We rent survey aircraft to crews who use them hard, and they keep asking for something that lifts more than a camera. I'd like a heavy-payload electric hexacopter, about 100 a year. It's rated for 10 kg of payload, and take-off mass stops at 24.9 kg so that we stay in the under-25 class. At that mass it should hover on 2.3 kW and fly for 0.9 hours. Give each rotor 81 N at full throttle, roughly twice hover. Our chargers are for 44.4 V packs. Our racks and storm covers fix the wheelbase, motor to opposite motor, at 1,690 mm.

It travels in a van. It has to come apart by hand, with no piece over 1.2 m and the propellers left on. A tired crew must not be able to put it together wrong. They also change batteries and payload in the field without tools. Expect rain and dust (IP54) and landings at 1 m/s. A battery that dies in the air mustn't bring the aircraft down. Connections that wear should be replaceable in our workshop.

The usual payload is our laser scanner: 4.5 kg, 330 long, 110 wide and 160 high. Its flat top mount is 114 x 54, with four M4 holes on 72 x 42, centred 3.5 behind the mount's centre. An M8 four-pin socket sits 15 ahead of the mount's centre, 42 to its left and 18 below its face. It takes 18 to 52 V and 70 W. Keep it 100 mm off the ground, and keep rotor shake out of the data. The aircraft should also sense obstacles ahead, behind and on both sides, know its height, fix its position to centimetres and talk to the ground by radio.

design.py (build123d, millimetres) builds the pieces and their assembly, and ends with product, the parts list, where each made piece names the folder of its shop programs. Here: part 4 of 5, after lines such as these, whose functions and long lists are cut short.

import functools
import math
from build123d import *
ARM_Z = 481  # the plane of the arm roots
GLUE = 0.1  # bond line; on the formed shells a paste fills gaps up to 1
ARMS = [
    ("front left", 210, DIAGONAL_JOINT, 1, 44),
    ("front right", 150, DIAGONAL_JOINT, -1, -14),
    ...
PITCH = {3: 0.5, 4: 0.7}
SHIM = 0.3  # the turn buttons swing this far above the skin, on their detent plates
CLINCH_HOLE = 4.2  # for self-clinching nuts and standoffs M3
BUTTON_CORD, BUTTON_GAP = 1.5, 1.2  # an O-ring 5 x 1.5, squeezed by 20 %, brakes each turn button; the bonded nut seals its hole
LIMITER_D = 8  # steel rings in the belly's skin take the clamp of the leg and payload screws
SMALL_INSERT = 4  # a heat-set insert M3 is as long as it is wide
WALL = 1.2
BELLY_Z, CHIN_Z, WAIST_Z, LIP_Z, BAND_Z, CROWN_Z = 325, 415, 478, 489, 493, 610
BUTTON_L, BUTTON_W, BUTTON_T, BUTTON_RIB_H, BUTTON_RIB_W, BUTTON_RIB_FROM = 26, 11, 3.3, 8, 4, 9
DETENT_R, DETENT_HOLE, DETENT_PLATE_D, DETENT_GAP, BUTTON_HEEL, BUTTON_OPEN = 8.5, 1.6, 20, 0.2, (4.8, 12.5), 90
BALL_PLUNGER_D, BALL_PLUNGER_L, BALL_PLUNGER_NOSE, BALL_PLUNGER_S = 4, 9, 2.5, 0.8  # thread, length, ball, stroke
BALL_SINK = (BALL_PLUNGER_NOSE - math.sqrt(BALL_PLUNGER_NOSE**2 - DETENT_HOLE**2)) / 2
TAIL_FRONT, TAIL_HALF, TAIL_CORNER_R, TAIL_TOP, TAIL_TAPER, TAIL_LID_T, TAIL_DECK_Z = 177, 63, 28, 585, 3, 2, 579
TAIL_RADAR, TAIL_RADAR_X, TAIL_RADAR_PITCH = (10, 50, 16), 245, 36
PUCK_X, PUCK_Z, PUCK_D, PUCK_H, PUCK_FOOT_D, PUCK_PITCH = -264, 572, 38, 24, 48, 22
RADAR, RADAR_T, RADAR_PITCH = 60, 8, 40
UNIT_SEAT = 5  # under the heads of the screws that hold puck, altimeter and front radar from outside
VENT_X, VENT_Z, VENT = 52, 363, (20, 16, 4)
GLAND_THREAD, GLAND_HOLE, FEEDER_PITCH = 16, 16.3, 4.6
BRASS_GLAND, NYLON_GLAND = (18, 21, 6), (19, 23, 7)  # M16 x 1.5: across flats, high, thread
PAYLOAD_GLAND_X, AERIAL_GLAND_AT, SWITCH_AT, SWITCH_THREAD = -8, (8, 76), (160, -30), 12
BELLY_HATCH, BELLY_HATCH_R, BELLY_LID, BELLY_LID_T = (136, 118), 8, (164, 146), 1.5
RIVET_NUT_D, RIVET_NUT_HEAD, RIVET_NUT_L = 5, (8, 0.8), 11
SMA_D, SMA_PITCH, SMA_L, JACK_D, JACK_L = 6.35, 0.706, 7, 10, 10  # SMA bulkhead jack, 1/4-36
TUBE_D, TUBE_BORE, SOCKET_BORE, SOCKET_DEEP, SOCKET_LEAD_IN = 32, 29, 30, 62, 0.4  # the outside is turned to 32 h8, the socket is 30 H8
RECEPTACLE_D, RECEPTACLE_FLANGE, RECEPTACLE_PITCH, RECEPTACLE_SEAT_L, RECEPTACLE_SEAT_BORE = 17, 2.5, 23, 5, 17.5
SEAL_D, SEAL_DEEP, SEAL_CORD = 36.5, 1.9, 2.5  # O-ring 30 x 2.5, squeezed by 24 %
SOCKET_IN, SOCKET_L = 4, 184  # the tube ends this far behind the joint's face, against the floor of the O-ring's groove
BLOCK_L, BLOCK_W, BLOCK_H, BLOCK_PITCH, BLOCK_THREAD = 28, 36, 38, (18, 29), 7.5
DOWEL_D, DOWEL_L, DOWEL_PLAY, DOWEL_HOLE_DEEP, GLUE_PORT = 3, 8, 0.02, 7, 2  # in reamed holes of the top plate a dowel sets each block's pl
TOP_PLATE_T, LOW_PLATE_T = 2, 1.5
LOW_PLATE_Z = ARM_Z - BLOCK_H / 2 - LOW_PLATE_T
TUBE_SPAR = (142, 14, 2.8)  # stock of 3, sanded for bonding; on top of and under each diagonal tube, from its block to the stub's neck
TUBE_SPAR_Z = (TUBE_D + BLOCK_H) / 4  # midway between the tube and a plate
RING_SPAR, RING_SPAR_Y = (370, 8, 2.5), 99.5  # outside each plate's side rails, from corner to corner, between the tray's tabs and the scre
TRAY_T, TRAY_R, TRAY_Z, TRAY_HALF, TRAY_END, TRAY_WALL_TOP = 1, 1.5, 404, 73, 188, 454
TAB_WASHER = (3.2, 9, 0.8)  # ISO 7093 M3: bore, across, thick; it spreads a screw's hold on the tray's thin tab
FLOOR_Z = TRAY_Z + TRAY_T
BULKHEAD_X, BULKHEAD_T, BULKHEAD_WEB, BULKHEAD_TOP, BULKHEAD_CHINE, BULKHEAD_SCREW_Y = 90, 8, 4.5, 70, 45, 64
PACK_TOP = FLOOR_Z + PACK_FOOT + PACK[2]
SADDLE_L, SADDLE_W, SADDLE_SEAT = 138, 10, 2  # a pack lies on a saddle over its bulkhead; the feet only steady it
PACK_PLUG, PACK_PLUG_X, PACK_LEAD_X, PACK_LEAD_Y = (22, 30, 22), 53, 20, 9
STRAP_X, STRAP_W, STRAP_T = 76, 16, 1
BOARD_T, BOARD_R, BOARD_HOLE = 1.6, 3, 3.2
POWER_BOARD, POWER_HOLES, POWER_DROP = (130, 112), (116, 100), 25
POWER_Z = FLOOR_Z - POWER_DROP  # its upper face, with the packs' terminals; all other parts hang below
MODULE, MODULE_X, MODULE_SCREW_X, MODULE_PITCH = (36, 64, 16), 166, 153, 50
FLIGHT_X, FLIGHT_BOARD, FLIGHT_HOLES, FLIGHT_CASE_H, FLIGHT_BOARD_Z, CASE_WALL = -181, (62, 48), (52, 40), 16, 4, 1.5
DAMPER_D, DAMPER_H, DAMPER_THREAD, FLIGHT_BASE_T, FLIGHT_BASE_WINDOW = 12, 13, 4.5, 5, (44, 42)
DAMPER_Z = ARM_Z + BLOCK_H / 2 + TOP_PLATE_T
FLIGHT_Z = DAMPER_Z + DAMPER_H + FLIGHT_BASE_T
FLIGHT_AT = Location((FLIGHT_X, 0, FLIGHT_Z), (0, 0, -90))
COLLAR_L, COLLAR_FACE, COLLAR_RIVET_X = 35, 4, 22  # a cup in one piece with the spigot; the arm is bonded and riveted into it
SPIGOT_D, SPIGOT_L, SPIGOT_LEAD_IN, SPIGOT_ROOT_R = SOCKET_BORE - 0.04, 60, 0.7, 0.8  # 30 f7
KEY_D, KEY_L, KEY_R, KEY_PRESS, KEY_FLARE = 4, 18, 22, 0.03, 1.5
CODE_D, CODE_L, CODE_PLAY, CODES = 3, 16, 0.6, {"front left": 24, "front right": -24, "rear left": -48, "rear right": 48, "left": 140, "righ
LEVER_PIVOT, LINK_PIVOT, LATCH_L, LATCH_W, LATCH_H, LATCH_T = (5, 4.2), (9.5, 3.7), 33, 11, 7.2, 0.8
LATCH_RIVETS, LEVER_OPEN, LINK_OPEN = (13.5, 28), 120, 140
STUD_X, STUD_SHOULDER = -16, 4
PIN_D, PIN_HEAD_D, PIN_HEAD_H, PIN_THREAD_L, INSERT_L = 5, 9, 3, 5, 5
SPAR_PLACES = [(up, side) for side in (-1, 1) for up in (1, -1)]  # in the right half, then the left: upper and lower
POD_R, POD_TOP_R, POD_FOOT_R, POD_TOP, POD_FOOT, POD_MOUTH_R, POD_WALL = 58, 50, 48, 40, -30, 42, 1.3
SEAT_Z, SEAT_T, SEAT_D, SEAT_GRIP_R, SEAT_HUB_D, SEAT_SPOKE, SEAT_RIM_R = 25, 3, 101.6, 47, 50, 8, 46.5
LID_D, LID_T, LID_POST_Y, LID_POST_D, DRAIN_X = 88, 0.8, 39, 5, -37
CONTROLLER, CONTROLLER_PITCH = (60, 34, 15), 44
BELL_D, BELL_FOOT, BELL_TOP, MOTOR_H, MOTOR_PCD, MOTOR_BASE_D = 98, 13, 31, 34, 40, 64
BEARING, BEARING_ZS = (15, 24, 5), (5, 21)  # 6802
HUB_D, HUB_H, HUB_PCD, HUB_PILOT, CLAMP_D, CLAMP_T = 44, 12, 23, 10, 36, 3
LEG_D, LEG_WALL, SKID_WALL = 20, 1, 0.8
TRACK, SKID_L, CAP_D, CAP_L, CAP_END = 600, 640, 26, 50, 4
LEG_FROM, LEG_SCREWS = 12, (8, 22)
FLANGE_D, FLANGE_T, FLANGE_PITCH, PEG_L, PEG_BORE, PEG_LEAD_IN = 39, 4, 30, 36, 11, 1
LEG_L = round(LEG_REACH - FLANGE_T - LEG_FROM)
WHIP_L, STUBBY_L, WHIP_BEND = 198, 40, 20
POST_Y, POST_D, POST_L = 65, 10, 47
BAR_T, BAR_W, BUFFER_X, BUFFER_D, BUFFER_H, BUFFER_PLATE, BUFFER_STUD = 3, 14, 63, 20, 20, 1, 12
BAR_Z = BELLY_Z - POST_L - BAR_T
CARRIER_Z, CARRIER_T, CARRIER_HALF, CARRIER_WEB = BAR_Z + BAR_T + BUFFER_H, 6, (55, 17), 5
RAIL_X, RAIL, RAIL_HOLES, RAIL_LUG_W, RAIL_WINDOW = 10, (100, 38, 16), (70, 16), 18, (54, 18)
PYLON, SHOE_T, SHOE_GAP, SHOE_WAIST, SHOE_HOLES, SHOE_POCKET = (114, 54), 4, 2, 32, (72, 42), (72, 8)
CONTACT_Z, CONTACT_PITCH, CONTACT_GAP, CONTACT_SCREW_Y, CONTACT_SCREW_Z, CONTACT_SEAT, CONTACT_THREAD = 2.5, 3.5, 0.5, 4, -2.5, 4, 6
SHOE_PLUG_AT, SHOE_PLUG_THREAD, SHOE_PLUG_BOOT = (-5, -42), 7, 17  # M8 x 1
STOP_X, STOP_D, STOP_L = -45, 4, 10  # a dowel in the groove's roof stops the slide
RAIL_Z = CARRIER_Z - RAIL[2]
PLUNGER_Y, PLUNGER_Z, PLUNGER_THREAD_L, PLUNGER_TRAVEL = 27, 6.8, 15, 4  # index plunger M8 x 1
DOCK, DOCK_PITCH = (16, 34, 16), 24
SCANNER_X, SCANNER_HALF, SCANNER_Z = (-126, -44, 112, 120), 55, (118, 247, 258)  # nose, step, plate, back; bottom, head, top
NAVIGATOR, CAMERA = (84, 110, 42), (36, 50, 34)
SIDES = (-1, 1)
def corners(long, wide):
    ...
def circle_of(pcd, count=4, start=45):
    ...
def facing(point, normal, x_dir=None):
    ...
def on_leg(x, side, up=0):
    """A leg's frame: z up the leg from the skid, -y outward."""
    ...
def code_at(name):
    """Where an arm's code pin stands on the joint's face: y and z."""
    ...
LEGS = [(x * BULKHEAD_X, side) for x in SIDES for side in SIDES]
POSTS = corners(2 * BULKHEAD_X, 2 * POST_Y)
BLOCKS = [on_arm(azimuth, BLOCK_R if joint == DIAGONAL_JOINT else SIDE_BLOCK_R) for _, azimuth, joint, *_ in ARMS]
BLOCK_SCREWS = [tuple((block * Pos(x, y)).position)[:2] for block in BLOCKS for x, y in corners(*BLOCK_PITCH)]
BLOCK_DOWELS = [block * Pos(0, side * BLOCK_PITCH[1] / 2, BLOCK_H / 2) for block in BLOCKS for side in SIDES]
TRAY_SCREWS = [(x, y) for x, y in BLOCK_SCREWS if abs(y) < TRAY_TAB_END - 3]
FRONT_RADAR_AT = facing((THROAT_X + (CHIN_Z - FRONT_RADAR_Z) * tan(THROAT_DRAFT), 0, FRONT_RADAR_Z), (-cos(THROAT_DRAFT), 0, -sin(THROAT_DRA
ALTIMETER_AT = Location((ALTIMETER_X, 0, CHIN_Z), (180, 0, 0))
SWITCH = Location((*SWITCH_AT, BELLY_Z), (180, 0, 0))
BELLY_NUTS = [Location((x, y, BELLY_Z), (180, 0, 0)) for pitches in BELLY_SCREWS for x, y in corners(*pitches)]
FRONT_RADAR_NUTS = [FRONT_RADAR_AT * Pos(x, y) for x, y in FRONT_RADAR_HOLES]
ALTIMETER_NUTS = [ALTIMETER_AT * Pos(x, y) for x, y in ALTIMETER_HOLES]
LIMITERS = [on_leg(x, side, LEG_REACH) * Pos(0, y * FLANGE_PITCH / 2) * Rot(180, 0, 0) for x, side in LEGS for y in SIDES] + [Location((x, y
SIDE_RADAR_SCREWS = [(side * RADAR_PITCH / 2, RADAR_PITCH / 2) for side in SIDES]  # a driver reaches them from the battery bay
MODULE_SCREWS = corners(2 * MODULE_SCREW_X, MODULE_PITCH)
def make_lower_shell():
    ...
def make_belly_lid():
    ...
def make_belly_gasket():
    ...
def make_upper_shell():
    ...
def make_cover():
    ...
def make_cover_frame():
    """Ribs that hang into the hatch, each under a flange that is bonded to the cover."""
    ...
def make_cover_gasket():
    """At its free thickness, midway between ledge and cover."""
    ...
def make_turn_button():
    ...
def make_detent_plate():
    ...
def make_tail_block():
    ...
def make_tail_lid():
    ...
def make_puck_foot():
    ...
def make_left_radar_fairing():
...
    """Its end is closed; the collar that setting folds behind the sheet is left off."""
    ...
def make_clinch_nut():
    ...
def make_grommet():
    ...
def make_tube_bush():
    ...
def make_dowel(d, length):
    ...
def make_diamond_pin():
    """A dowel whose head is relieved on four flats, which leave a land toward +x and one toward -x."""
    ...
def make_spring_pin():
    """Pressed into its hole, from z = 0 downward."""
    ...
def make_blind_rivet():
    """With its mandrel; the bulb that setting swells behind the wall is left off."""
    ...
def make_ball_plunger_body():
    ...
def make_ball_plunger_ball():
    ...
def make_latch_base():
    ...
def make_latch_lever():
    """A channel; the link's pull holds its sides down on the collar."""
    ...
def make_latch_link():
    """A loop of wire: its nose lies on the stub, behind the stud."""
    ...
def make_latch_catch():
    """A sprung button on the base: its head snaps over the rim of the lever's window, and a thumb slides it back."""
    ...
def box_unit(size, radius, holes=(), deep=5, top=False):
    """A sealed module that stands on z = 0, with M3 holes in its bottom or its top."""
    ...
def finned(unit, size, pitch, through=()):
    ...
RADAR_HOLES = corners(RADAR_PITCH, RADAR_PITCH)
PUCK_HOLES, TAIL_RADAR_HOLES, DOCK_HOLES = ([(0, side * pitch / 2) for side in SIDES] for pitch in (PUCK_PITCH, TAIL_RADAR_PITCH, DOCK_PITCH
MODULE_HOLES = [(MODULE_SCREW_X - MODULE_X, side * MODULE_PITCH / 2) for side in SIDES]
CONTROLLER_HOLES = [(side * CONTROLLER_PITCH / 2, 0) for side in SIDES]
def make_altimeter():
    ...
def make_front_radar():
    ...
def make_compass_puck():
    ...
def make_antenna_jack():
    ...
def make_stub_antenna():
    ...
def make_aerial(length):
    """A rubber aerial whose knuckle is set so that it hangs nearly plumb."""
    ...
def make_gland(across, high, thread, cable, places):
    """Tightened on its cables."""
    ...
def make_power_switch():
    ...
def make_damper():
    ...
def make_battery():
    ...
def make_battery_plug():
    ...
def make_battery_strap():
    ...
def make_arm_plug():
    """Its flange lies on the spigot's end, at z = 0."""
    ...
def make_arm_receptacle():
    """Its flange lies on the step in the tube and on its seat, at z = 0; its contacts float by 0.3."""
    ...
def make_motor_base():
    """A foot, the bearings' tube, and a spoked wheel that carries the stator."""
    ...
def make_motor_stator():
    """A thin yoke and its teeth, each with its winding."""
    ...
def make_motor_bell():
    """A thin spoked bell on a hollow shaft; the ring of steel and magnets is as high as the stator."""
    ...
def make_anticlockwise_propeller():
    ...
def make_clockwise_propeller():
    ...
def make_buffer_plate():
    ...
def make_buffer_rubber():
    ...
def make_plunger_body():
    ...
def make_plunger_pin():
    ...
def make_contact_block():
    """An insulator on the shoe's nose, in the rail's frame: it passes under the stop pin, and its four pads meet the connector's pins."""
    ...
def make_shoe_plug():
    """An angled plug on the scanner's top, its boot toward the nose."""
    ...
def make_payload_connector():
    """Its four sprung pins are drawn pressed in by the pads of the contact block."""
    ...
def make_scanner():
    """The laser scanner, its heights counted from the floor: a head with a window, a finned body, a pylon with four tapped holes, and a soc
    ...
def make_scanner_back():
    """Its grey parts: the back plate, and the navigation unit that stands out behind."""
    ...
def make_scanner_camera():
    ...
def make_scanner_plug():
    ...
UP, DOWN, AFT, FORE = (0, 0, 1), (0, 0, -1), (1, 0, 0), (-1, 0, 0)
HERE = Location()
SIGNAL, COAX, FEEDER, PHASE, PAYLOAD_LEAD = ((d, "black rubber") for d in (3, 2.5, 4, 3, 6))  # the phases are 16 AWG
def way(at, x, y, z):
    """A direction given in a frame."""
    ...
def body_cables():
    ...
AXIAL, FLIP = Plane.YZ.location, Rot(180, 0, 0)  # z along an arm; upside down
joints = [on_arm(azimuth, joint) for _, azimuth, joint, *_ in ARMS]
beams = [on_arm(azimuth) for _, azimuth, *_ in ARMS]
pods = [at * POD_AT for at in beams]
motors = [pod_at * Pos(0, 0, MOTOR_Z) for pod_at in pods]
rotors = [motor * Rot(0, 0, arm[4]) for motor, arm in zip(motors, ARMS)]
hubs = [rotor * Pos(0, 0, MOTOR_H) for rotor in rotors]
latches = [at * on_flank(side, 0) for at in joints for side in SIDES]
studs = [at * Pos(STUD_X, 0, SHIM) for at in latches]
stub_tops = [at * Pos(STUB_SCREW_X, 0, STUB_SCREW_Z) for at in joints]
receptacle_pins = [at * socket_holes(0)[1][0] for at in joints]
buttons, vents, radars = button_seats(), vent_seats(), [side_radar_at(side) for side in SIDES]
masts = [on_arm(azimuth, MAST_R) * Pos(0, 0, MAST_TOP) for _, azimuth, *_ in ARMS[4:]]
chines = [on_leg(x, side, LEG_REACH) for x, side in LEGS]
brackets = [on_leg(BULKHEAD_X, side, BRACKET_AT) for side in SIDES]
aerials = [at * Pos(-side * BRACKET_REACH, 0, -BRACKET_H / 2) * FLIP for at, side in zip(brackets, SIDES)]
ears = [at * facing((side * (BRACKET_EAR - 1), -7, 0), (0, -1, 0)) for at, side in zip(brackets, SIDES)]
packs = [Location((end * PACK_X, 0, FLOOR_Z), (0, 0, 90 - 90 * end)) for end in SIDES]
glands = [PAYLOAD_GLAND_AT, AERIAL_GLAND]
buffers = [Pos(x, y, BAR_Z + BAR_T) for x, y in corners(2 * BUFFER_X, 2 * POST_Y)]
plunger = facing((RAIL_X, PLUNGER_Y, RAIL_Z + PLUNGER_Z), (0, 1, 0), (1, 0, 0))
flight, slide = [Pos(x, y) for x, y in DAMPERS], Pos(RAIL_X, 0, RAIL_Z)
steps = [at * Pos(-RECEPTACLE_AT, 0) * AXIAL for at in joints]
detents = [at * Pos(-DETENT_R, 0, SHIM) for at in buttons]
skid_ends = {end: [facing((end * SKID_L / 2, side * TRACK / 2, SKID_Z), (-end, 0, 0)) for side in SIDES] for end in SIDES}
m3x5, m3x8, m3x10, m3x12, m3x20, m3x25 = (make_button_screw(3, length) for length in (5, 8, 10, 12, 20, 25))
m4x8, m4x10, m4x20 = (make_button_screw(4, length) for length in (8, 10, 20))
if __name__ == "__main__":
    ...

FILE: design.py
    shoulder_screw, button_pivot = make_shoulder_screw(STUD_SHOULDER), make_shoulder_screw(WALL + SHIM + BUTTON_T + BUTTON_GAP)
    block, socket_tube, receptacle, bulkhead = make_socket_block(), make_socket_tube(), make_arm_receptacle(), make_bulkhead()
    collar, seat, lid, clamp, clockwise = make_collar(), make_motor_seat(), make_pod_lid(), make_propeller_clamp(), make_clockwise_propeller()
    latch_base, latch_lever, latch_link, latch_catch, rivet = make_latch_base(), make_latch_lever(), make_latch_link(), make_latch_catch(), make_blind_rivet()
    short_right, short_left, long_right, long_left = make_short_arm_right(), make_short_arm_left(), make_long_arm_right(), make_long_arm_left()
    short_spars, long_spars = ([make_spar(long, *place) for place in SPAR_PLACES] for long in (False, True))
    tube_spar, ring_spar = make_strip(TUBE_SPAR), make_strip(RING_SPAR)
    ring_spar_zs = (DAMPER_Z + GLUE + RING_SPAR[2] / 2, LOW_PLATE_Z - GLUE - RING_SPAR[2] / 2)
    receptacle_seat, dowel, diamond_pin, saddle, snubber, sunk_screw = make_receptacle_seat(), make_dowel(DOWEL_D, DOWEL_L), make_diamond_pin(), make_pack_saddle(), make_snubber(), make_sunk_screw(4, 10)
    motor_base, stator, bell = make_motor_base(), make_motor_stator(), make_motor_bell()
    outer_ring, inner_ring = sleeve(18, BEARING[1], 0, BEARING[2]), sleeve(BEARING[0], 17.9, 0, BEARING[2])
    controller = finned(box_unit(CONTROLLER, 4, CONTROLLER_HOLES), CONTROLLER, 4)
    module, radar = finned(box_unit(MODULE, 3), MODULE, 5, MODULE_HOLES), box_unit((RADAR, RADAR, RADAR_T), 3, RADAR_HOLES)
    key_pin, code_pin, spring_pin, o_ring, arm_plug = make_dowel(KEY_D, KEY_L), make_dowel(CODE_D, CODE_L), make_spring_pin(), make_o_ring(SOCKET_BORE, SEAL_CORD), make_arm_plug()
    insert, small_insert, limiter = sleeve(4, 5, -INSERT_L, 0), sleeve(3, SMALL_INSERT, -SMALL_INSERT, 0), sleeve(4.1, LIMITER_D, -WALL, 0)
    lid_post, standoff, damper = sleeve(3, LID_POST_D, POD_FOOT, SEAT_Z), sleeve(3, CLINCH_HOLE, 0, POWER_DROP), make_damper()
    turn_button, detent_plate, detent_body, ball = make_turn_button(), make_detent_plate(), make_ball_plunger_body(), make_ball_plunger_ball()
    rivet_nut, clinch_nut, grommet, tab_washer = make_rivet_nut(), make_clinch_nut(), make_grommet(), sleeve(*TAB_WASHER[:2], 0, TAB_WASHER[2])
    jack, antenna, vent = make_antenna_jack(), make_stub_antenna(), box_unit(VENT, 2)
    leg, leg_socket, tee, skid, cap, bracket = make_leg(), make_leg_socket(), make_skid_tee(), make_skid(), make_skid_cap(), make_aerial_bracket()
    post, bar, buffer_plate, buffer_rubber = make_payload_post(), make_payload_bar(), make_buffer_plate(), make_buffer_rubber()
    battery, battery_plug, strap = make_battery(), make_battery_plug(), make_battery_strap()
    bond_nut, m3_lock_nut, m4_lock_nut, left_fairing = make_bond_nut(), nut(3, 5.5, 2.4, 1.6), nut(4, 7, 3.2, 1.8), make_left_radar_fairing()

    assembly = Compound(children=[
        Pos() * make_lower_shell(),  # Lower shell-1
        Pos() * make_upper_shell(),  # Upper shell-1
        *[at * rivet_nut for at in BELLY_NUTS],  # Belly nut
        Pos(0, 0, BELLY_Z) * make_belly_gasket(),  # Belly gasket-1
        Pos(0, 0, BELLY_Z - RIVET_NUT_HEAD[1] - BELLY_LID_T) * make_belly_lid(),  # Belly lid-1
        *[at * Pos(0, 0, RIVET_NUT_HEAD[1] + BELLY_LID_T) * m3x10 for at in BELLY_NUTS],  # Belly screw
        Pos(0, 0, SHIM) * make_cover(),  # Cover-1
        Pos(0, 0, SHIM) * make_cover_frame(),  # Cover frame-1
        Pos() * make_cover_gasket(),  # Cover gasket-1
        *[at * detent_plate for at in buttons],  # Detent plate
        *[at * Pos(0, 0, SHIM) * turn_button for at in buttons],  # Turn button
        *[at * Pos(0, 0, DETENT_GAP) * FLIP * detent_body for at in detents],  # Detent body
        *[at * Pos(0, 0, BALL_PLUNGER_S - BALL_SINK) * FLIP * ball for at in detents],  # Detent ball
        *[at * Pos(0, 0, SHIM + BUTTON_T + BUTTON_GAP / 2) * make_o_ring(PIN_D, BUTTON_CORD) for at in buttons],  # Button brake ring
        *[at * Pos(0, 0, -WALL) * button_pivot for at in buttons],  # Button pivot
        *[at * Pos(0, 0, -WALL - GLUE / 2) * FLIP * bond_nut for at in buttons],  # Button nut
        joints[0] * make_front_left_stub(),  # Front left stub-1
        joints[1] * make_front_right_stub(),  # Front right stub-1
        joints[2] * make_rear_left_stub(),  # Rear left stub-1
        joints[3] * make_rear_right_stub(),  # Rear right stub-1
        joints[4] * make_left_stub(),  # Left stub-1
        joints[5] * make_right_stub(),  # Right stub-1
        *[at * insert for at in studs],  # Stud insert
        *[at * shoulder_screw for at in studs],  # Hook stud
        *[at * small_insert for at in stub_tops],  # Stub insert
        *[at * m3x8 for at in stub_tops],  # Stub screw
        *[at * jack for at in masts + aerials],  # Antenna jack
        *[at * antenna for at in masts],  # Satellite antenna
        Pos() * make_tail_block(),  # Tail block-1
        Pos(TAIL_FRONT, 0, TAIL_TOP - TAIL_LID_T) * make_tail_lid(),  # Tail lid-1
        Pos(TAIL_RADAR_X, 0, TAIL_DECK_Z - WALL - TAIL_RADAR[2]) * box_unit(TAIL_RADAR, 2, TAIL_RADAR_HOLES, top=True),  # Tail radar-1
        *[Pos(TAIL_RADAR_X + x, y, TAIL_DECK_Z) * m3x5 for x, y in TAIL_RADAR_HOLES],  # Tail radar screw
        Pos(PUCK_X, 0, PUCK_Z) * make_puck_foot(),  # Puck foot-1
        Pos(PUCK_X, 0, PUCK_Z) * make_compass_puck(),  # Compass puck-1
        *[Pos(PUCK_X + x, y, PUCK_Z) * small_insert for x, y in PUCK_HOLES],  # Puck insert
        *[Pos(PUCK_X + x, y, PUCK_Z + UNIT_SEAT) * m3x10 for x, y in PUCK_HOLES],  # Puck screw
        radars[0] * left_fairing,  # Left radar fairing-1
        radars[1] * make_right_radar_fairing(),  # Right radar fairing-1
        *[at * Pos(0, 0, -RADAR_T) * radar for at in radars],  # Radar
        FRONT_RADAR_AT * make_front_radar(),  # Front radar-1
        *[at * rivet_nut for at in FRONT_RADAR_NUTS],  # Front radar nut
        *[at * Pos(0, 0, UNIT_SEAT) * m3x12 for at in FRONT_RADAR_NUTS],  # Front radar screw
        *[at * Pos(x, y, -RADAR_T - WALL) * FLIP * m3x5 for at in radars for x, y in SIDE_RADAR_SCREWS],  # Side radar screw
        ALTIMETER_AT * make_altimeter(),  # Altimeter-1
        *[at * rivet_nut for at in ALTIMETER_NUTS],  # Altimeter nut
        *[at * Pos(0, 0, UNIT_SEAT) * m3x12 for at in ALTIMETER_NUTS],  # Altimeter screw

        *[at * limiter for at in LIMITERS],  # Limiter ring
        *[at * Pos(0, 0, GLUE) * vent for at in vents],  # Vent
        glands[0] * make_gland(*BRASS_GLAND, PAYLOAD_LEAD[0], [(0, 0)]),  # Payload gland-1
        glands[1] * make_gland(*NYLON_GLAND, FEEDER[0], [(0, side * FEEDER_PITCH / 2) for side in SIDES]),  # Aerial gland-1
        glands[0] * Pos(0, 0, -WALL) * FLIP * nut(GLAND_THREAD, 19, 2.8),  # Payload gland nut-1
        glands[1] * Pos(0, 0, -WALL) * FLIP * nut(GLAND_THREAD, 22, 5),  # Aerial gland nut-1
        SWITCH * make_power_switch(),  # Power switch-1
        SWITCH * Pos(0, 0, -WALL) * FLIP * nut(SWITCH_THREAD, 14, 3),  # Switch nut-1

        Pos(0, 0, TRAY_Z) * make_battery_tray(),  # Battery tray-1
        Pos(0, 0, LOW_PLATE_Z) * make_lower_plate(),  # Lower plate-1
        Pos(0, 0, ARM_Z + BLOCK_H / 2) * make_top_plate(),  # Top plate-1
        *[at * block for at in BLOCKS],  # Socket block
        *[at * Pos(0, 0, TOP_PLATE_T - DOWEL_L) * dowel for at in BLOCK_DOWELS[::2]],  # Block dowel
        *[at * Pos(0, 0, TOP_PLATE_T - DOWEL_L) * diamond_pin for at in BLOCK_DOWELS[1::2]],  # Block diamond pin
        *[Pos(x, y, ARM_Z + BLOCK_H / 2 + TOP_PLATE_T) * m3x8 for x, y in BLOCK_SCREWS],  # Top plate screw
        *[Pos(x, y, LOW_PLATE_Z - TRAY_T) * FLIP * tab_washer for x, y in TRAY_SCREWS],  # Tab washer
        *[Pos(x, y, LOW_PLATE_Z - (TRAY_T + TAB_WASHER[2]) * ((x, y) in TRAY_SCREWS)) * FLIP * m3x8 for x, y in BLOCK_SCREWS],  # Lower plate screw
        *[at * Pos(-SOCKET_IN, 0) * AXIAL * socket_tube for at in joints[:4]],  # Socket tube
        *[at * Pos((BLOCK_L + TUBE_SPAR[0]) / 2 + GLUE, 0, up * TUBE_SPAR_Z) * tube_spar for at in BLOCKS[:4] for up in SIDES],  # Tube spar
        *[Pos(0, side * RING_SPAR_Y, z) * ring_spar for z in ring_spar_zs for side in SIDES],  # Ring spar
        CROSS_AT * make_cross_tube(),  # Cross tube-1
        *[at * make_tube_bush() for at in CROSS_OUTLETS],  # Tube bush
        *[at * BLOCK_PIN_AT * spring_pin for at in BLOCKS],  # Block pin
        *[at * spring_pin for at in receptacle_pins],  # Receptacle pin
        *[at * receptacle_seat for at in steps],  # Receptacle seat
        *[at * receptacle for at in steps],  # Arm receptacle
        *[at * Pos(x, y, RECEPTACLE_FLANGE) * m3x8 for at in steps for x, y in RECEPTACLE_HOLES],  # Receptacle screw
        *[Pos(end * BULKHEAD_X, 0, BELLY_Z) * AXIAL * bulkhead for end in SIDES],  # Bulkhead
        *[Pos(end * BULKHEAD_X, 0, FLOOR_Z) * saddle for end in SIDES],  # Pack saddle
        *[Pos(end * BULKHEAD_X, y * BULKHEAD_SCREW_Y, FLOOR_Z + SADDLE_SEAT) * m3x8 for end in SIDES for y in (-1, 0, 1)],  # Bulkhead screw
        *[Pos(x, y, FLOOR_Z) * FLIP * standoff for x, y in corners(*POWER_HOLES)],  # Board standoff
        Pos(0, 0, POWER_Z) * FLIP * make_power_board(),  # Power board-1
        *[Pos(x, y, POWER_Z - BOARD_T) * FLIP * m3x8 for x, y in corners(*POWER_HOLES)],  # Board screw
        Location((-MODULE_X, 0, FLOOR_Z), (0, 0, 180)) * module,  # Satellite receiver-1
        Pos(MODULE_X, 0, FLOOR_Z) * module,  # Radio-1
        *[Pos(x, y, TRAY_Z) * FLIP * clinch_nut for x, y in MODULE_SCREWS],  # Module nut
        *[Pos(x, y, FLOOR_Z + MODULE[2]) * m3x20 for x, y in MODULE_SCREWS],  # Module screw
        *[Pos(x, y, TRAY_Z) * grommet for x, y in GROMMETS],  # Grommet
        *[at * Pos(0, 0, DAMPER_Z) * damper for at in flight],  # Damper
        *[at * Pos(0, 0, DAMPER_Z - TOP_PLATE_T) * FLIP * m3x5 for at in flight],  # Damper screw
        FLIGHT_AT * Pos(0, 0, -FLIGHT_BASE_T) * make_flight_base(),  # Flight base-1
        FLIGHT_AT * make_flight_case(),  # Flight case-1
        FLIGHT_AT * Pos(0, 0, FLIGHT_BOARD_Z) * make_flight_board(),  # Flight board-1
        FLIGHT_AT * Pos(0, 0, FLIGHT_CASE_H) * make_flight_lid(),  # Flight lid-1
        *[at * Pos(0, 0, FLIGHT_Z + FLIGHT_CASE_H) * m3x25 for at in flight],  # Flight screw
        *[at * battery for at in packs],  # Battery
        *[Pos(end * PACK_PLUG_X, 0, PACK_TOP) * battery_plug for end in SIDES],  # Battery plug
        *[Pos(end * STRAP_X, 0, TRAY_Z) * strap for end in SIDES],  # Battery strap

        *[at * short_right for at in pods[:4]],  # Short arm right
        *[at * short_left for at in pods[:4]],  # Short arm left
        *[at * long_right for at in pods[4:]],  # Long arm right
        *[at * long_left for at in pods[4:]],  # Long arm left
        *[at * short_spars[0] for at in beams[:4]],  # Short spar upper right
        *[at * short_spars[1] for at in beams[:4]],  # Short spar lower right
        *[at * short_spars[2] for at in beams[:4]],  # Short spar upper left
        *[at * short_spars[3] for at in beams[:4]],  # Short spar lower left
        *[at * long_spars[0] for at in beams[4:]],  # Long spar upper right
        *[at * long_spars[1] for at in beams[4:]],  # Long spar lower right
        *[at * long_spars[2] for at in beams[4:]],  # Long spar upper left
        *[at * long_spars[3] for at in beams[4:]],  # Long spar lower left
        *[at * AXIAL * collar for at in joints[:2]],  # Yellow collar
        *[at * AXIAL * collar for at in joints[2:]],  # Black collar
        *[at * Pos(COLLAR_FACE - KEY_L, 0, -KEY_R) * AXIAL * key_pin for at in joints],  # Key pin
        *[at * Pos(COLLAR_FACE - CODE_L, *code_at(arm[0])) * AXIAL * code_pin for at, arm in zip(joints, ARMS)],  # Code pin
        *[at * Pos(-SEAL_DEEP / 2, 0) * AXIAL * o_ring for at in joints],  # Arm seal
        *[at * Pos(-SPIGOT_L, 0) * AXIAL * arm_plug for at in joints],  # Arm plug
        *[at * PLUG_PIN_AT * Pos(0, 0, -GLUE) * spring_pin for at in joints],  # Plug pin
        *[at * latch_base for at in latches],  # Latch base
        *[at * latch_lever for at in latches],  # Latch lever
        *[at * latch_link for at in latches],  # Latch link
        *[at * latch_catch for at in latches],  # Latch catch
        *[at * Pos(x, 0, LATCH_T) * rivet for at in latches for x in LATCH_RIVETS],  # Latch rivet
        *[at * COLLAR_RIVETS[0] * rivet for at in joints],  # Collar rivet
        *[at * Pos(0, 0, SEAT_Z) * seat for at in pods],  # Motor seat
        *[at * Pos(0, side * LID_POST_Y) * lid_post for at in pods for side in SIDES],  # Lid post
        *[at * Pos(0, side * LID_POST_Y) * m3x8 for at in motors for side in SIDES],  # Post screw
        *[at * Pos(0, 0, POD_FOOT - LID_T) * lid for at in pods],  # Pod lid
        *[at * Pos(0, side * LID_POST_Y, POD_FOOT - LID_T) * FLIP * m3x8 for at in pods for side in SIDES],  # Lid screw
        *[at * Pos(0, 0, POD_FOOT) * controller for at in pods],  # Speed controller
        *[at * Pos(x, y, POD_FOOT - LID_T) * FLIP * m3x5 for at in pods for x, y in CONTROLLER_HOLES],  # Controller screw
        *[at * motor_base for at in motors],  # Motor base
        *[at * stator for at in motors],  # Motor stator
        *[at * Pos(0, 0, z) * outer_ring for at in motors for z in BEARING_ZS],  # Motor bearing outer ring
        *[at * Pos(0, 0, z) * inner_ring for at in rotors for z in BEARING_ZS],  # Motor bearing inner ring
        *[at * bell for at in rotors],  # Motor bell
        *[at * Pos(x, y, -SEAT_T) * FLIP * m4x8 for at in motors for x, y in circle_of(MOTOR_PCD)],  # Motor screw
        *[at * make_anticlockwise_propeller() for at, arm in zip(hubs, ARMS) if arm[3] > 0],  # Anticlockwise propeller
        *[at * clockwise for at, arm in zip(hubs, ARMS) if arm[3] < 0],  # Clockwise propeller
        *[at * Pos(0, 0, HUB_H) * clamp for at in hubs],  # Propeller clamp
        *[at * Pos(x, y, HUB_H + CLAMP_T) * m4x20 for at in hubs for x, y in circle_of(HUB_PCD)],  # Propeller screw

        *[at * leg_socket for at in chines],  # Leg socket
        *[at * Pos(0, side * FLANGE_PITCH / 2, -FLANGE_T) * FLIP * make_cap_screw(4, 12) for at in chines for side in SIDES],  # Socket screw
        *[at * Pos(0, 0, -FLANGE_T - LEG_L) * leg for at in chines],  # Leg
        *[at * facing((0, -LEG_D / 2, -FLANGE_T - down), (0, -1, 0)) * m3x5 for at in chines for down in LEG_SCREWS],  # Leg screw
        *[on_leg(x, side) * tee for x, side in LEGS],  # Skid tee
        *[at * Pos(0, 0, CAP_END) * skid for at in skid_ends[-1]],  # Skid
        *[at * cap for at in skid_ends[-1]],  # Yellow skid cap
        *[at * cap for at in skid_ends[1]],  # Black skid cap
        *[at * Rot(0, 0, 90 + 90 * side) * bracket for at, side in zip(brackets, SIDES)],  # Aerial bracket
        *[at * m3x20 for at in ears],  # Bracket screw
        *[at * Pos(0, 0, -14) * FLIP * m3_lock_nut for at in ears],  # Bracket nut
        aerials[0] * make_aerial(WHIP_L),  # Long aerial-1
        aerials[1] * make_aerial(STUBBY_L),  # Short aerial-1

        *[Pos(x, y, BAR_Z + BAR_T) * post for x, y in POSTS],  # Payload post
        *[Pos(x, y, BAR_Z + BAR_T) * snubber for x, y in POSTS],  # Snubber
        *[Pos(0, side * POST_Y, BAR_Z) * bar for side in SIDES],  # Payload bar
        *[Pos(x, y, BAR_Z) * FLIP * make_cap_screw(4, 60) for x, y in POSTS],  # Payload bolt
        *[at * buffer_plate for at in buffers],  # Buffer foot
        *[at * buffer_rubber for at in buffers],  # Buffer rubber
        *[at * Pos(0, 0, BUFFER_H) * FLIP * buffer_plate for at in buffers],  # Buffer head
        *[at * Pos(0, 0, -BAR_T) * FLIP * m4_lock_nut for at in buffers],  # Buffer foot nut
        *[at * Pos(0, 0, BUFFER_H + CARRIER_T) * m4_lock_nut for at in buffers],  # Buffer head nut
        Pos(0, 0, CARRIER_Z) * make_payload_carrier(),  # Payload carrier-1
        slide * make_payload_rail(),  # Payload rail-1
        Pos(RAIL_X + STOP_X, 0, CARRIER_Z - STOP_L) * make_dowel(STOP_D, STOP_L),  # Stop pin-1
        *[Pos(RAIL_X + x, y, CARRIER_Z + CARRIER_T) * m4x10 for x, y in corners(*RAIL_HOLES)],  # Rail screw
        Pos(DOCK_X, 0, CARRIER_Z - DOCK[2]) * make_payload_connector(),  # Payload connector-1
        *[Pos(DOCK_X + x, y, CARRIER_Z + CARRIER_T) * m3x10 for x, y in DOCK_HOLES],  # Connector screw
        plunger * make_plunger_body(),  # Plunger body-1
        plunger * make_plunger_pin(),  # Plunger pin-1
        slide * make_payload_shoe(),  # Payload shoe-1
        *[slide * Pos(x, y, -SHOE_GAP) * sunk_screw for x, y in SHOE_SCREWS],  # Shoe screw
        slide * make_contact_block(),  # Contact block-1
        *[slide * at * Pos(0, 0, CONTACT_SEAT) * m3x8 for at in CONTACT_SCREWS],  # Contact screw
        Pos(*SHOE_PLUG_AT, SCANNER_Z[2]) * make_shoe_plug(),  # Shoe plug-1
        Pos() * make_scanner(),  # Scanner-1
        Pos() * make_scanner_back(),  # Scanner back-1
        Pos(SCANNER_X[3] + 28, 0, SCANNER_Z[1] - 9 - NAVIGATOR[2]) * make_scanner_camera(),  # Scanner camera-1
        Location((SCANNER_X[2] - 46, -SCANNER_HALF - 7, SCANNER_Z[1] - 28), (0, 90, 0)) * make_scanner_plug(),  # Scanner plug-1
    ])

    # ================================================================ the product
    GREY, BLACK, DARK, BRIGHT, CARBON = "#79828d paint", "black anodised", "#1c1e22 plastic", "stainless steel", "#1b1d20 plastic"
    MOTOR = "brushless outrunner motor 9007, 100 KV, 12S 40 A, with two sealed 6802 bearings"
    SCANNER, BUFFER, PLUNGER = "airborne laser scanner with navigation unit and camera, 18 to 52 V 70 W", "silicone gel buffer mount 20 x 20 M4, two studs 12 mm, 12 N/mm", "index plunger M8x1, pin 4, travel 4, tapered tip, no rest position"
    LATCH, DETENT = "over-centre toggle latch 53 x 15 with concealed spring and safety catch, stainless, 400 N", "ball plunger M4 x 9, slot, steel, 4 to 9 N"

    def made(name, material, finish, folder=None, **more):
        return {name: {"folder": folder or name.lower().replace(" ", "_"), "material": material, "finish": finish, **more}}

    def bought(name, what, material, finish, grams, *threads, **more):
        return {name: {"bought": what, "material": material, "finish": finish, "grams": grams, **({"threads": list(threads)} if threads else {}), **more}}

    def stock(what, *names, finish=BRIGHT):
        return {name: {"bought": what, "finish": finish} for name in names}

    def thread(d, z0, z1, x=0, y=0, male=False, pitch=None):
        return {"male": male, "d": d, "pitch": pitch or PITCH[d], "from": [x, y, z0], "to": [x, y, z1]}

    def threads(d, holes, z0, z1):
        return [thread(d, z0, z1, x, y) for x, y in holes]

    def copies(name, count, group=1):
        """The copies of a piece in its first, second, ... set of so many."""
        return [f"{name}-{(group - 1) * count + k + 1}" for k in range(count)]

    def put(names, at=HERE, heading=UP, travel=30):
        return {"put": [names] if isinstance(names, str) else names, "from": list(way(at, *heading)), "travel": travel}

    def each(name, places, heading=UP, travel=30, first=1):
        return [put(f"{name}-{k}", at, heading, travel) for k, at in enumerate(places, first)]

    def group(name, *steps):
        return {"group": name, "steps": list(steps)}

    def start(name):
        return {"put": [name]}

    shoulder = thread(4, 0, -PIN_THREAD_L, male=True)
    aerial_thread = thread(SMA_D, 0, SMA_L + 1, pitch=SMA_PITCH)
    stub_names = [f"{name.capitalize()} stub" for name, *_ in ARMS]
    spar_names = {long: [f"{long} spar {level} {side}" for side in ("right", "left") for level in ("upper", "lower")] for long in ("Short", "Long")}
    pieces = {}

    for entry in [
        *[made(name, "PC-ABS", GREY) for name in ("Lower shell", "Upper shell", "Cover")],
        *[made(name, "PA12", GREY) for name in (*stub_names, "Tail block", "Puck foot", "Left radar fairing", "Right radar fairing")],
        *[made(name, "PA12", DARK) for name in ("Flight case", "Flight lid", "Aerial bracket", "Cover frame", "Pack saddle")],
        made("Skid tee", "PA12", "#2b2e35 paint"),
        made("Tail lid", "ABS", "#4b4e52 plastic"),
        made("Belly lid", "ABS", "#79828d plastic"),
        *[made(f"{long} arm {side}", "PA6-GF30", GREY) for long in ("Short", "Long") for side in ("right", "left")],
        made("Yellow collar", "aluminium 6061-T6", "#e3b020 anodised", "collar"),
        made("Black collar", "aluminium 6061-T6", BLACK, "collar"),
        *[made(name, "aluminium 6061-T6", "aluminium") for name in ("Turn button", "Socket tube", "Cross tube", "Socket block", "Receptacle seat", "Bulkhead", "Motor seat")],
        *[made(name, "aluminium 6061-T6", BLACK) for name in ("Top plate", "Lower plate", "Pod lid", "Propeller clamp", "Payload post", "Payload bar", "Payload rail", "Payload shoe")],
        *[made(name, "aluminium 7075-T6", "#2b2e35 paint") for name in ("Leg", "Skid")],
        *[made(name, "aluminium 7075-T6", BLACK) for name in ("Leg socket", "Payload carrier")],
        *[made(name, "stainless steel 304", BRIGHT) for name in ("Detent plate", "Flight base")],
        made("Snubber", "rubber EPDM", "black rubber"),
        made("Battery tray", "aluminium 5052-H32", BLACK),
        made("Yellow skid cap", "rubber EPDM", "#e3b020 rubber", "skid_cap"),
        made("Black skid cap", "rubber EPDM", "black rubber", "skid_cap"),
        *[made(name, "FR4", "green") for name in ("Power board", "Flight board")],
        bought("Motor base", MOTOR, "aluminium 7075", BLACK, 40, *threads(4, circle_of(MOTOR_PCD), 0, 6.5)),
        bought("Motor stator", MOTOR, "copper on silicon steel", "copper", 140),
        bought("Motor bell", MOTOR, "aluminium, steel and magnets", BLACK, 90, *threads(4, circle_of(HUB_PCD), MOTOR_H, MOTOR_H - 6.5)),
        bought("Motor bearing outer ring", MOTOR, "bearing steel", "steel", 4.5),
        bought("Motor bearing inner ring", MOTOR, "bearing steel", "steel", 2.5),
        *[bought(f"{hand} propeller", f"carbon propeller 32 x 11, {hand.lower()}", "carbon fibre over foam", "#1b1d20 paint", 100) for hand in ("Anticlockwise", "Clockwise")],
        *[bought(name, "pultruded high-modulus carbon strip 6 x 1.5, 230 GPa, 385 long", "carbon fibre", CARBON, 5.5) for name in spar_names["Short"]],
        *[bought(name, "pultruded carbon strip 6 x 1.5, 140 GPa, 498 long", "carbon fibre", CARBON, 7) for name in spar_names["Long"]],
        *[bought(name, f"pultruded high-modulus carbon strip {wide} x {thick}, 230 GPa, {length} long", "carbon fibre", CARBON, grams) for name, (length, wide, thick), grams in (("Tube spar", TUBE_SPAR, 8.9), ("Ring spar", RING_SPAR, 11.8))],
        bought("Speed controller", "potted field-oriented speed controller 60 V 60 A, PWM and CAN", "aluminium", BLACK, 62, *threads(3, CONTROLLER_HOLES, 0, 5)),
        bought("Arm plug", "round blind-mate plug 60 V 40 A, flanged and keyed, 2 power and 4 signal contacts", "PA6 and gold-plated brass", DARK, 9),
        bought("Arm receptacle", "round blind-mate receptacle 60 V 40 A, flange with two holes, 2 power and 4 signal contacts, floating", "PA6 and gold-plated brass", DARK, 10),
        bought("Battery", "lithium battery pack 12S 44.4 V 24 Ah, with fuse 150 A, protection and thermistor, serial data output", "lithium cells in a case", "#30343a plastic", 4000),
        bought("Battery plug", "anti-spark battery plug 60 V 150 A, with 2 signal contacts", "PA6 and gold-plated brass", "#e3b020 plastic", 16),
        bought("Battery strap", "hook-and-loop battery strap 16 x 600", "fabric", "#b02a22 fabric", 8, flexible=True),
        bought("Cover gasket", "self-adhesive silicone foam strip 4 x 5, soft, 10 kPa", "foam", "black foam", 5.7),
        bought("Belly gasket", "self-adhesive polyurethane foam strip 4 x 1.2, soft", "foam", "black foam", 0.7),
        *[bought(name, "closed-end blind rivet nut M3, flat head, sheet 0.5-2, aluminium, with sealant under the head", "aluminium", "aluminium", 0.45, thread(3, -3, 1.5 - RIVET_NUT_L)) for name in ("Belly nut", "Altimeter nut", "Front radar nut")],
        bought("Grommet", "rubber grommet for a 12 mm hole, 12 x 8, 1 mm panel", "rubber", "black rubber", 0.87, flexible=True),
        bought("Tube bush", "nylon cable bush 8 x 10 x 3, flange 13", "PA6", DARK, 0.2),
        bought("Radar", "millimetre-wave obstacle radar 5 V 2 W, CAN, IP67, with brass inserts and a seal round its lead", "PC", "#14181d plastic", 40, *threads(3, RADAR_HOLES, 0, 5)),
        bought("Front radar", "millimetre-wave obstacle radar 5 V 2 W, CAN, IP67, screwed on from its face, with a seal round its lead", "PC", "#14181d plastic", 40),
        bought("Tail radar", "slim millimetre-wave obstacle radar 5 V 1.5 W, CAN, with brass inserts", "PC", DARK, 14, *threads(3, TAIL_RADAR_HOLES, TAIL_RADAR[2], TAIL_RADAR[2] - 5)),
        bought("Altimeter", "radar altimeter 5 V 1.5 W, CAN, IP67, with a seal round its lead", "PC", DARK, 40),
        bought("Compass puck", "compass and satellite receiver 5 V 0.5 W, CAN, IP67, with a seal round its lead", "PC", DARK, 24),
        bought("Satellite receiver", "dual-antenna RTK receiver 5 V 2 W, CAN", "aluminium", "aluminium", 45),
        bought("Radio", "dual-band data radio 12 V 6 W, serial", "aluminium", BLACK, 55),
        bought("Satellite antenna", "helical satellite antenna, SMA", "PC", DARK, 18, aerial_thread),
        bought("Long aerial", "whip aerial 900 MHz with knuckle, SMA", "TPU over brass", DARK, 18, aerial_thread),
        bought("Short aerial", "stub aerial 2.4 GHz with knuckle, SMA", "TPU over brass", DARK, 9, aerial_thread),
        bought("Antenna jack", "SMA bulkhead jack", "brass", "brass", 4, thread(SMA_D, 0, SMA_L, male=True, pitch=SMA_PITCH)),
        bought("Vent", "self-adhesive hooded membrane vent 20 x 16", "PC", DARK, 1),
        bought("Payload gland", "brass cable gland M16 x 1.5, cable 5 to 9 mm, IP68, with O-ring", "brass", "nickel", 25.6, thread(GLAND_THREAD, 0, -BRASS_GLAND[2], male=True, pitch=1.5)),
        bought("Aerial gland", "cable gland M16 x 1.5, nylon, IP68, with sealing ring and two-hole insert 2 x 4", "PA6", DARK, 6.4, thread(GLAND_THREAD, 0, -NYLON_GLAND[2], male=True, pitch=1.5)),
        bought("Payload gland nut", "gland lock nut M16 x 1.5, brass", "brass", "nickel", 2, thread(GLAND_THREAD, 0, 2.8, pitch=1.5)),
        bought("Aerial gland nut", "gland lock nut M16 x 1.5, nylon", "PA6", DARK, 1.3, thread(GLAND_THREAD, 0, 5, pitch=1.5)),
        bought("Power switch", "panel push button 12 mm, latching, flush, 36 V 2 A, IP65, with sealing ring", "stainless steel", BRIGHT, 5.8, thread(SWITCH_THREAD, 0, -12, male=True, pitch=0.75)),
        bought("Switch nut", "panel nut M12 x 0.75", "brass", "nickel", 1.1, thread(SWITCH_THREAD, 0, 3, pitch=0.75)),
        bought("Damper", "silicone gel damper 12 x 13, two tapped holes M3, 0.35 N/mm", "silicone gel", "#3a6fb0 rubber", 2.2, thread(3, 0, DAMPER_THREAD), thread(3, DAMPER_H, DAMPER_H - DAMPER_THREAD)),
        bought("Lid post", "aluminium round spacer M3 x 55, threaded, outside 5", "aluminium", BLACK, 2, thread(3, POD_FOOT, SEAT_Z)),
        bought("Button nut", "bond-on flange nut M4, flange 10, closed end", "stainless steel", BRIGHT, 1.3, thread(4, 0, PIN_THREAD_L + 1)),
        bought("Limiter ring", "shim ring 4 x 8 x 1.2, DIN 988", "stainless steel", BRIGHT, 0.35),
        bought("Tab washer", "large or penny washer ISO7093 M3, 9 x 0.8, zinc steel", "mild steel", "zinc steel", 0.35),
        bought("Detent body", DETENT, "mild steel", "blackened steel", 0.67, thread(BALL_PLUNGER_D, -BALL_PLUNGER_L, 0, male=True)),
        bought("Detent ball", DETENT, "hardened steel", "steel", 0.064),
        *[bought(f"Latch {part}", LATCH, "stainless steel", BRIGHT, grams) for part, grams in (("base", 2), ("lever", 3.6), ("link", 1.6), ("catch", 0.4))],
        *[bought(name, "blind rivet 3 x 8, dome, aluminium, grip 3.5 to 5", "aluminium with a steel mandrel", "aluminium", 0.37) for name in ("Latch rivet", "Collar rivet")],
        *[bought(name, "slotted spring pin ISO 8752 2 x 4, heavy duty", "spring steel", "steel", 0.058, flexible=True) for name in ("Block pin", "Receptacle pin", "Plug pin")],
        bought("Hook stud", "precision shoulder screw 5 x 4, M4 x 5, low head", "stainless steel", BRIGHT, 2.4, shoulder),
        bought("Button pivot", "precision shoulder screw 5 x 6, M4 x 5, low head", "stainless steel", BRIGHT, 2.7, shoulder),
        *[bought(name, BUFFER, "zinc steel", "zinc steel", 3.3, thread(4, 0, -BUFFER_STUD, male=True)) for name in ("Buffer foot", "Buffer head")],
        bought("Buffer rubber", BUFFER, "silicone gel", "black rubber", 5.9, flexible=True),
        bought("Payload connector", "blind-mate payload connector 60 V 8 A, sprung pins, 2 power and 2 signal contacts", "PA6 and gold-plated brass", DARK, 14, *threads(3, DOCK_HOLES, DOCK[2], DOCK[2] - 6)),
        bought("Contact block", "target block for sprung pins 60 V 8 A, 4 insulated gold pads at 3.5 pitch, with a four-core lead", "PA6 and gold-plated brass", DARK, 3),
        bought("Shoe plug", "circular cable plug M8, 4 pins, angled, 60 V 4 A", "PA6 and nickel-plated brass", DARK, 6, thread(8, 0, 1 - SHOE_PLUG_THREAD, male=True, pitch=1)),
        bought("Block diamond pin", "diamond locating pin, straight, shank 3 m6 x 6, head 3 f7 x 2", "hardened steel", "steel", 0.4),
        bought("Plunger body", PLUNGER, "zinc steel", "zinc steel", 6, thread(8, -1, -PLUNGER_THREAD_L, male=True, pitch=1)),
        bought("Plunger pin", PLUNGER, "steel pin with a PA6 knob", DARK, 6),
        bought(
            "Scanner", SCANNER, "aluminium", "#16191d paint", 3600,
            *threads(4, [(RAIL_X + x, y) for x, y in SHOE_SCREWS], RAIL_Z + SHOE_Z, RAIL_Z + SHOE_Z - 2 * SHOE_T), thread(8, SCANNER_Z[2], SCANNER_Z[2] - SHOE_PLUG_THREAD, *SHOE_PLUG_AT, pitch=1),
        ),
        bought("Scanner back", SCANNER, "aluminium", "#666c76 paint", 700),
        bought("Scanner camera", SCANNER, "aluminium", "#16191d paint", 180),
        bought("Scanner plug", SCANNER, "brass", "brass", 20),
        stock("ISO7380 M3x5", "Tail radar screw", "Side radar screw", "Damper screw", "Controller screw", "Leg screw"),
        stock("ISO7380 M3x8", "Top plate screw", "Lower plate screw", "Post screw", "Bulkhead screw", "Stub screw", "Receptacle screw", "Contact screw", "Board screw", "Lid screw"),
        stock("ISO7380 M3x10", "Belly screw", "Puck screw", "Connector screw"),
        stock("ISO7380 M3x12", "Altimeter screw", "Front radar screw"),
        stock("ISO7380 M3x20", "Bracket screw", "Module screw"),
        stock("ISO7380 M3x25", "Flight screw"),
        stock("ISO7380 M4x8", "Motor screw"),
        stock("ISO7380 M4x10", "Rail screw"),
        stock("ISO10642 M4x10", "Shoe screw"),
        stock("ISO7380 M4x20", "Propeller screw"),
        stock("ISO4762 M4x12", "Socket screw", finish="zinc steel"),  # class 12.9
        stock("ISO4762 M4x60", "Payload bolt"),
        stock("ISO10511 M3", "Bracket nut"),
        stock("ISO10511 M4", "Buffer foot nut", "Buffer head nut"),
        stock("CLINCH M3", "Module nut"),
        stock("ORING 5x1.5", "Button brake ring", finish="black rubber"),
        stock("ISO2338 4x18", "Key pin"),
        stock("ISO2338 3x16", "Code pin"),
        stock("ISO2338 4x10", "Stop pin"),
        stock("ISO2338 3x8", "Block dowel"),
        stock("STANDOFF M3x25", "Board standoff"),
        stock("INSERT M4x5", "Stud insert", finish="brass"),
        stock("INSERT M3x4", "Stub insert", "Puck insert", finish="brass"),
        stock("ORING 30x2.5", "Arm seal", finish="black rubber"),
    ]:
        pieces.update(entry)

    scanner_parts = ["Scanner-1", "Scanner back-1", "Scanner camera-1", "Scanner plug-1"]
    shoe_parts = ["Payload shoe-1", *copies("Shoe screw", 4), "Contact block-1", *copies("Contact screw", 2), "Shoe plug-1"]
    bodies = {"frame": ["Lower shell-1"], "cover": ["Cover-1", "Cover frame-1"], "payload": scanner_parts + shoe_parts, "plunger": ["Plunger pin-1"]}
    joins = [[a, b, "glue"] for a, b in [
        ("Upper shell-1", "Lower shell-1"), ("Cover frame-1", "Cover-1"), ("Cover gasket-1", "Upper shell-1"), ("Tail block-1", "Upper shell-1"), ("Tail lid-1", "Tail block-1"), ("Puck foot-1", "Upper shell-1"),
        *[(name, "Lower shell-1") for name in ["Left radar fairing-1", "Right radar fairing-1", "Belly gasket-1", *copies("Vent", 4), *copies("Bulkhead", 2)]],
        *[(name, "Bulkhead-1" if at.position.X < 0 else "Bulkhead-2") for name, at in zip(copies("Limiter ring", len(LIMITERS)), LIMITERS)],
        *[(name, "Upper shell-1") for name in copies("Button nut", 4) + copies("Detent plate", 4)],
        *[(name, "Cross tube-1") for name in copies("Tube bush", 2)],
        *[(spar, other) for k in (1, 2, 3, 4) for spar, plate in zip(copies("Tube spar", 2, k), ("Lower plate-1", "Top plate-1")) for other in (f"Socket tube-{k}", plate)],
        *[(spar, plate) for k, plate in enumerate(("Top plate-1", "Lower plate-1"), 1) for spar in copies("Ring spar", 2, k)],
        *zip(copies("Antenna jack", 4), ["Left stub-1", "Right stub-1", *copies("Aerial bracket", 2)]),
        *zip(copies("Leg", 4), copies("Skid tee", 4)),
        *zip(copies("Skid tee", 4), 2 * copies("Skid", 2)),
    ]]
    joins += [[name, "Battery tray-1", "press"] for name in copies("Board standoff", 4) + copies("Module nut", 4)]
    joins += [[name, "Battery tray-1", "snap"] for name in copies("Grommet", 4)]
    joins += [[name, "Lower shell-1", "crimp"] for name in copies("Belly nut", len(BELLY_NUTS)) + copies("Altimeter nut", 3) + copies("Front radar nut", 4)]
    joins += [[rubber, pillar, "press"] for rubber, pillar in zip(copies("Snubber", 4), copies("Payload post", 4))]
    joins += [["Stop pin-1", "Payload rail-1", "press"], *[[name, "Puck foot-1", "press"] for name in copies("Puck insert", 2)]]
    for k in (1, 2):
        joins += [[f"{colour} skid cap-{k}", f"Skid-{k}", "press"] for colour in ("Yellow", "Black")]
        joins += [[f"Aerial bracket-{k}", f"Leg-{k + 2}", "clamp"], [f"Battery strap-{k}", f"Battery-{k}", "tie"], [f"Battery strap-{k}", "Battery tray-1", "tie"], [f"Battery plug-{k}", f"Battery-{k}", "press"]]

    axes, stops, drives, followers, cables, stub_steps, arm_steps = [], [], [], [], body_cables(), [], []
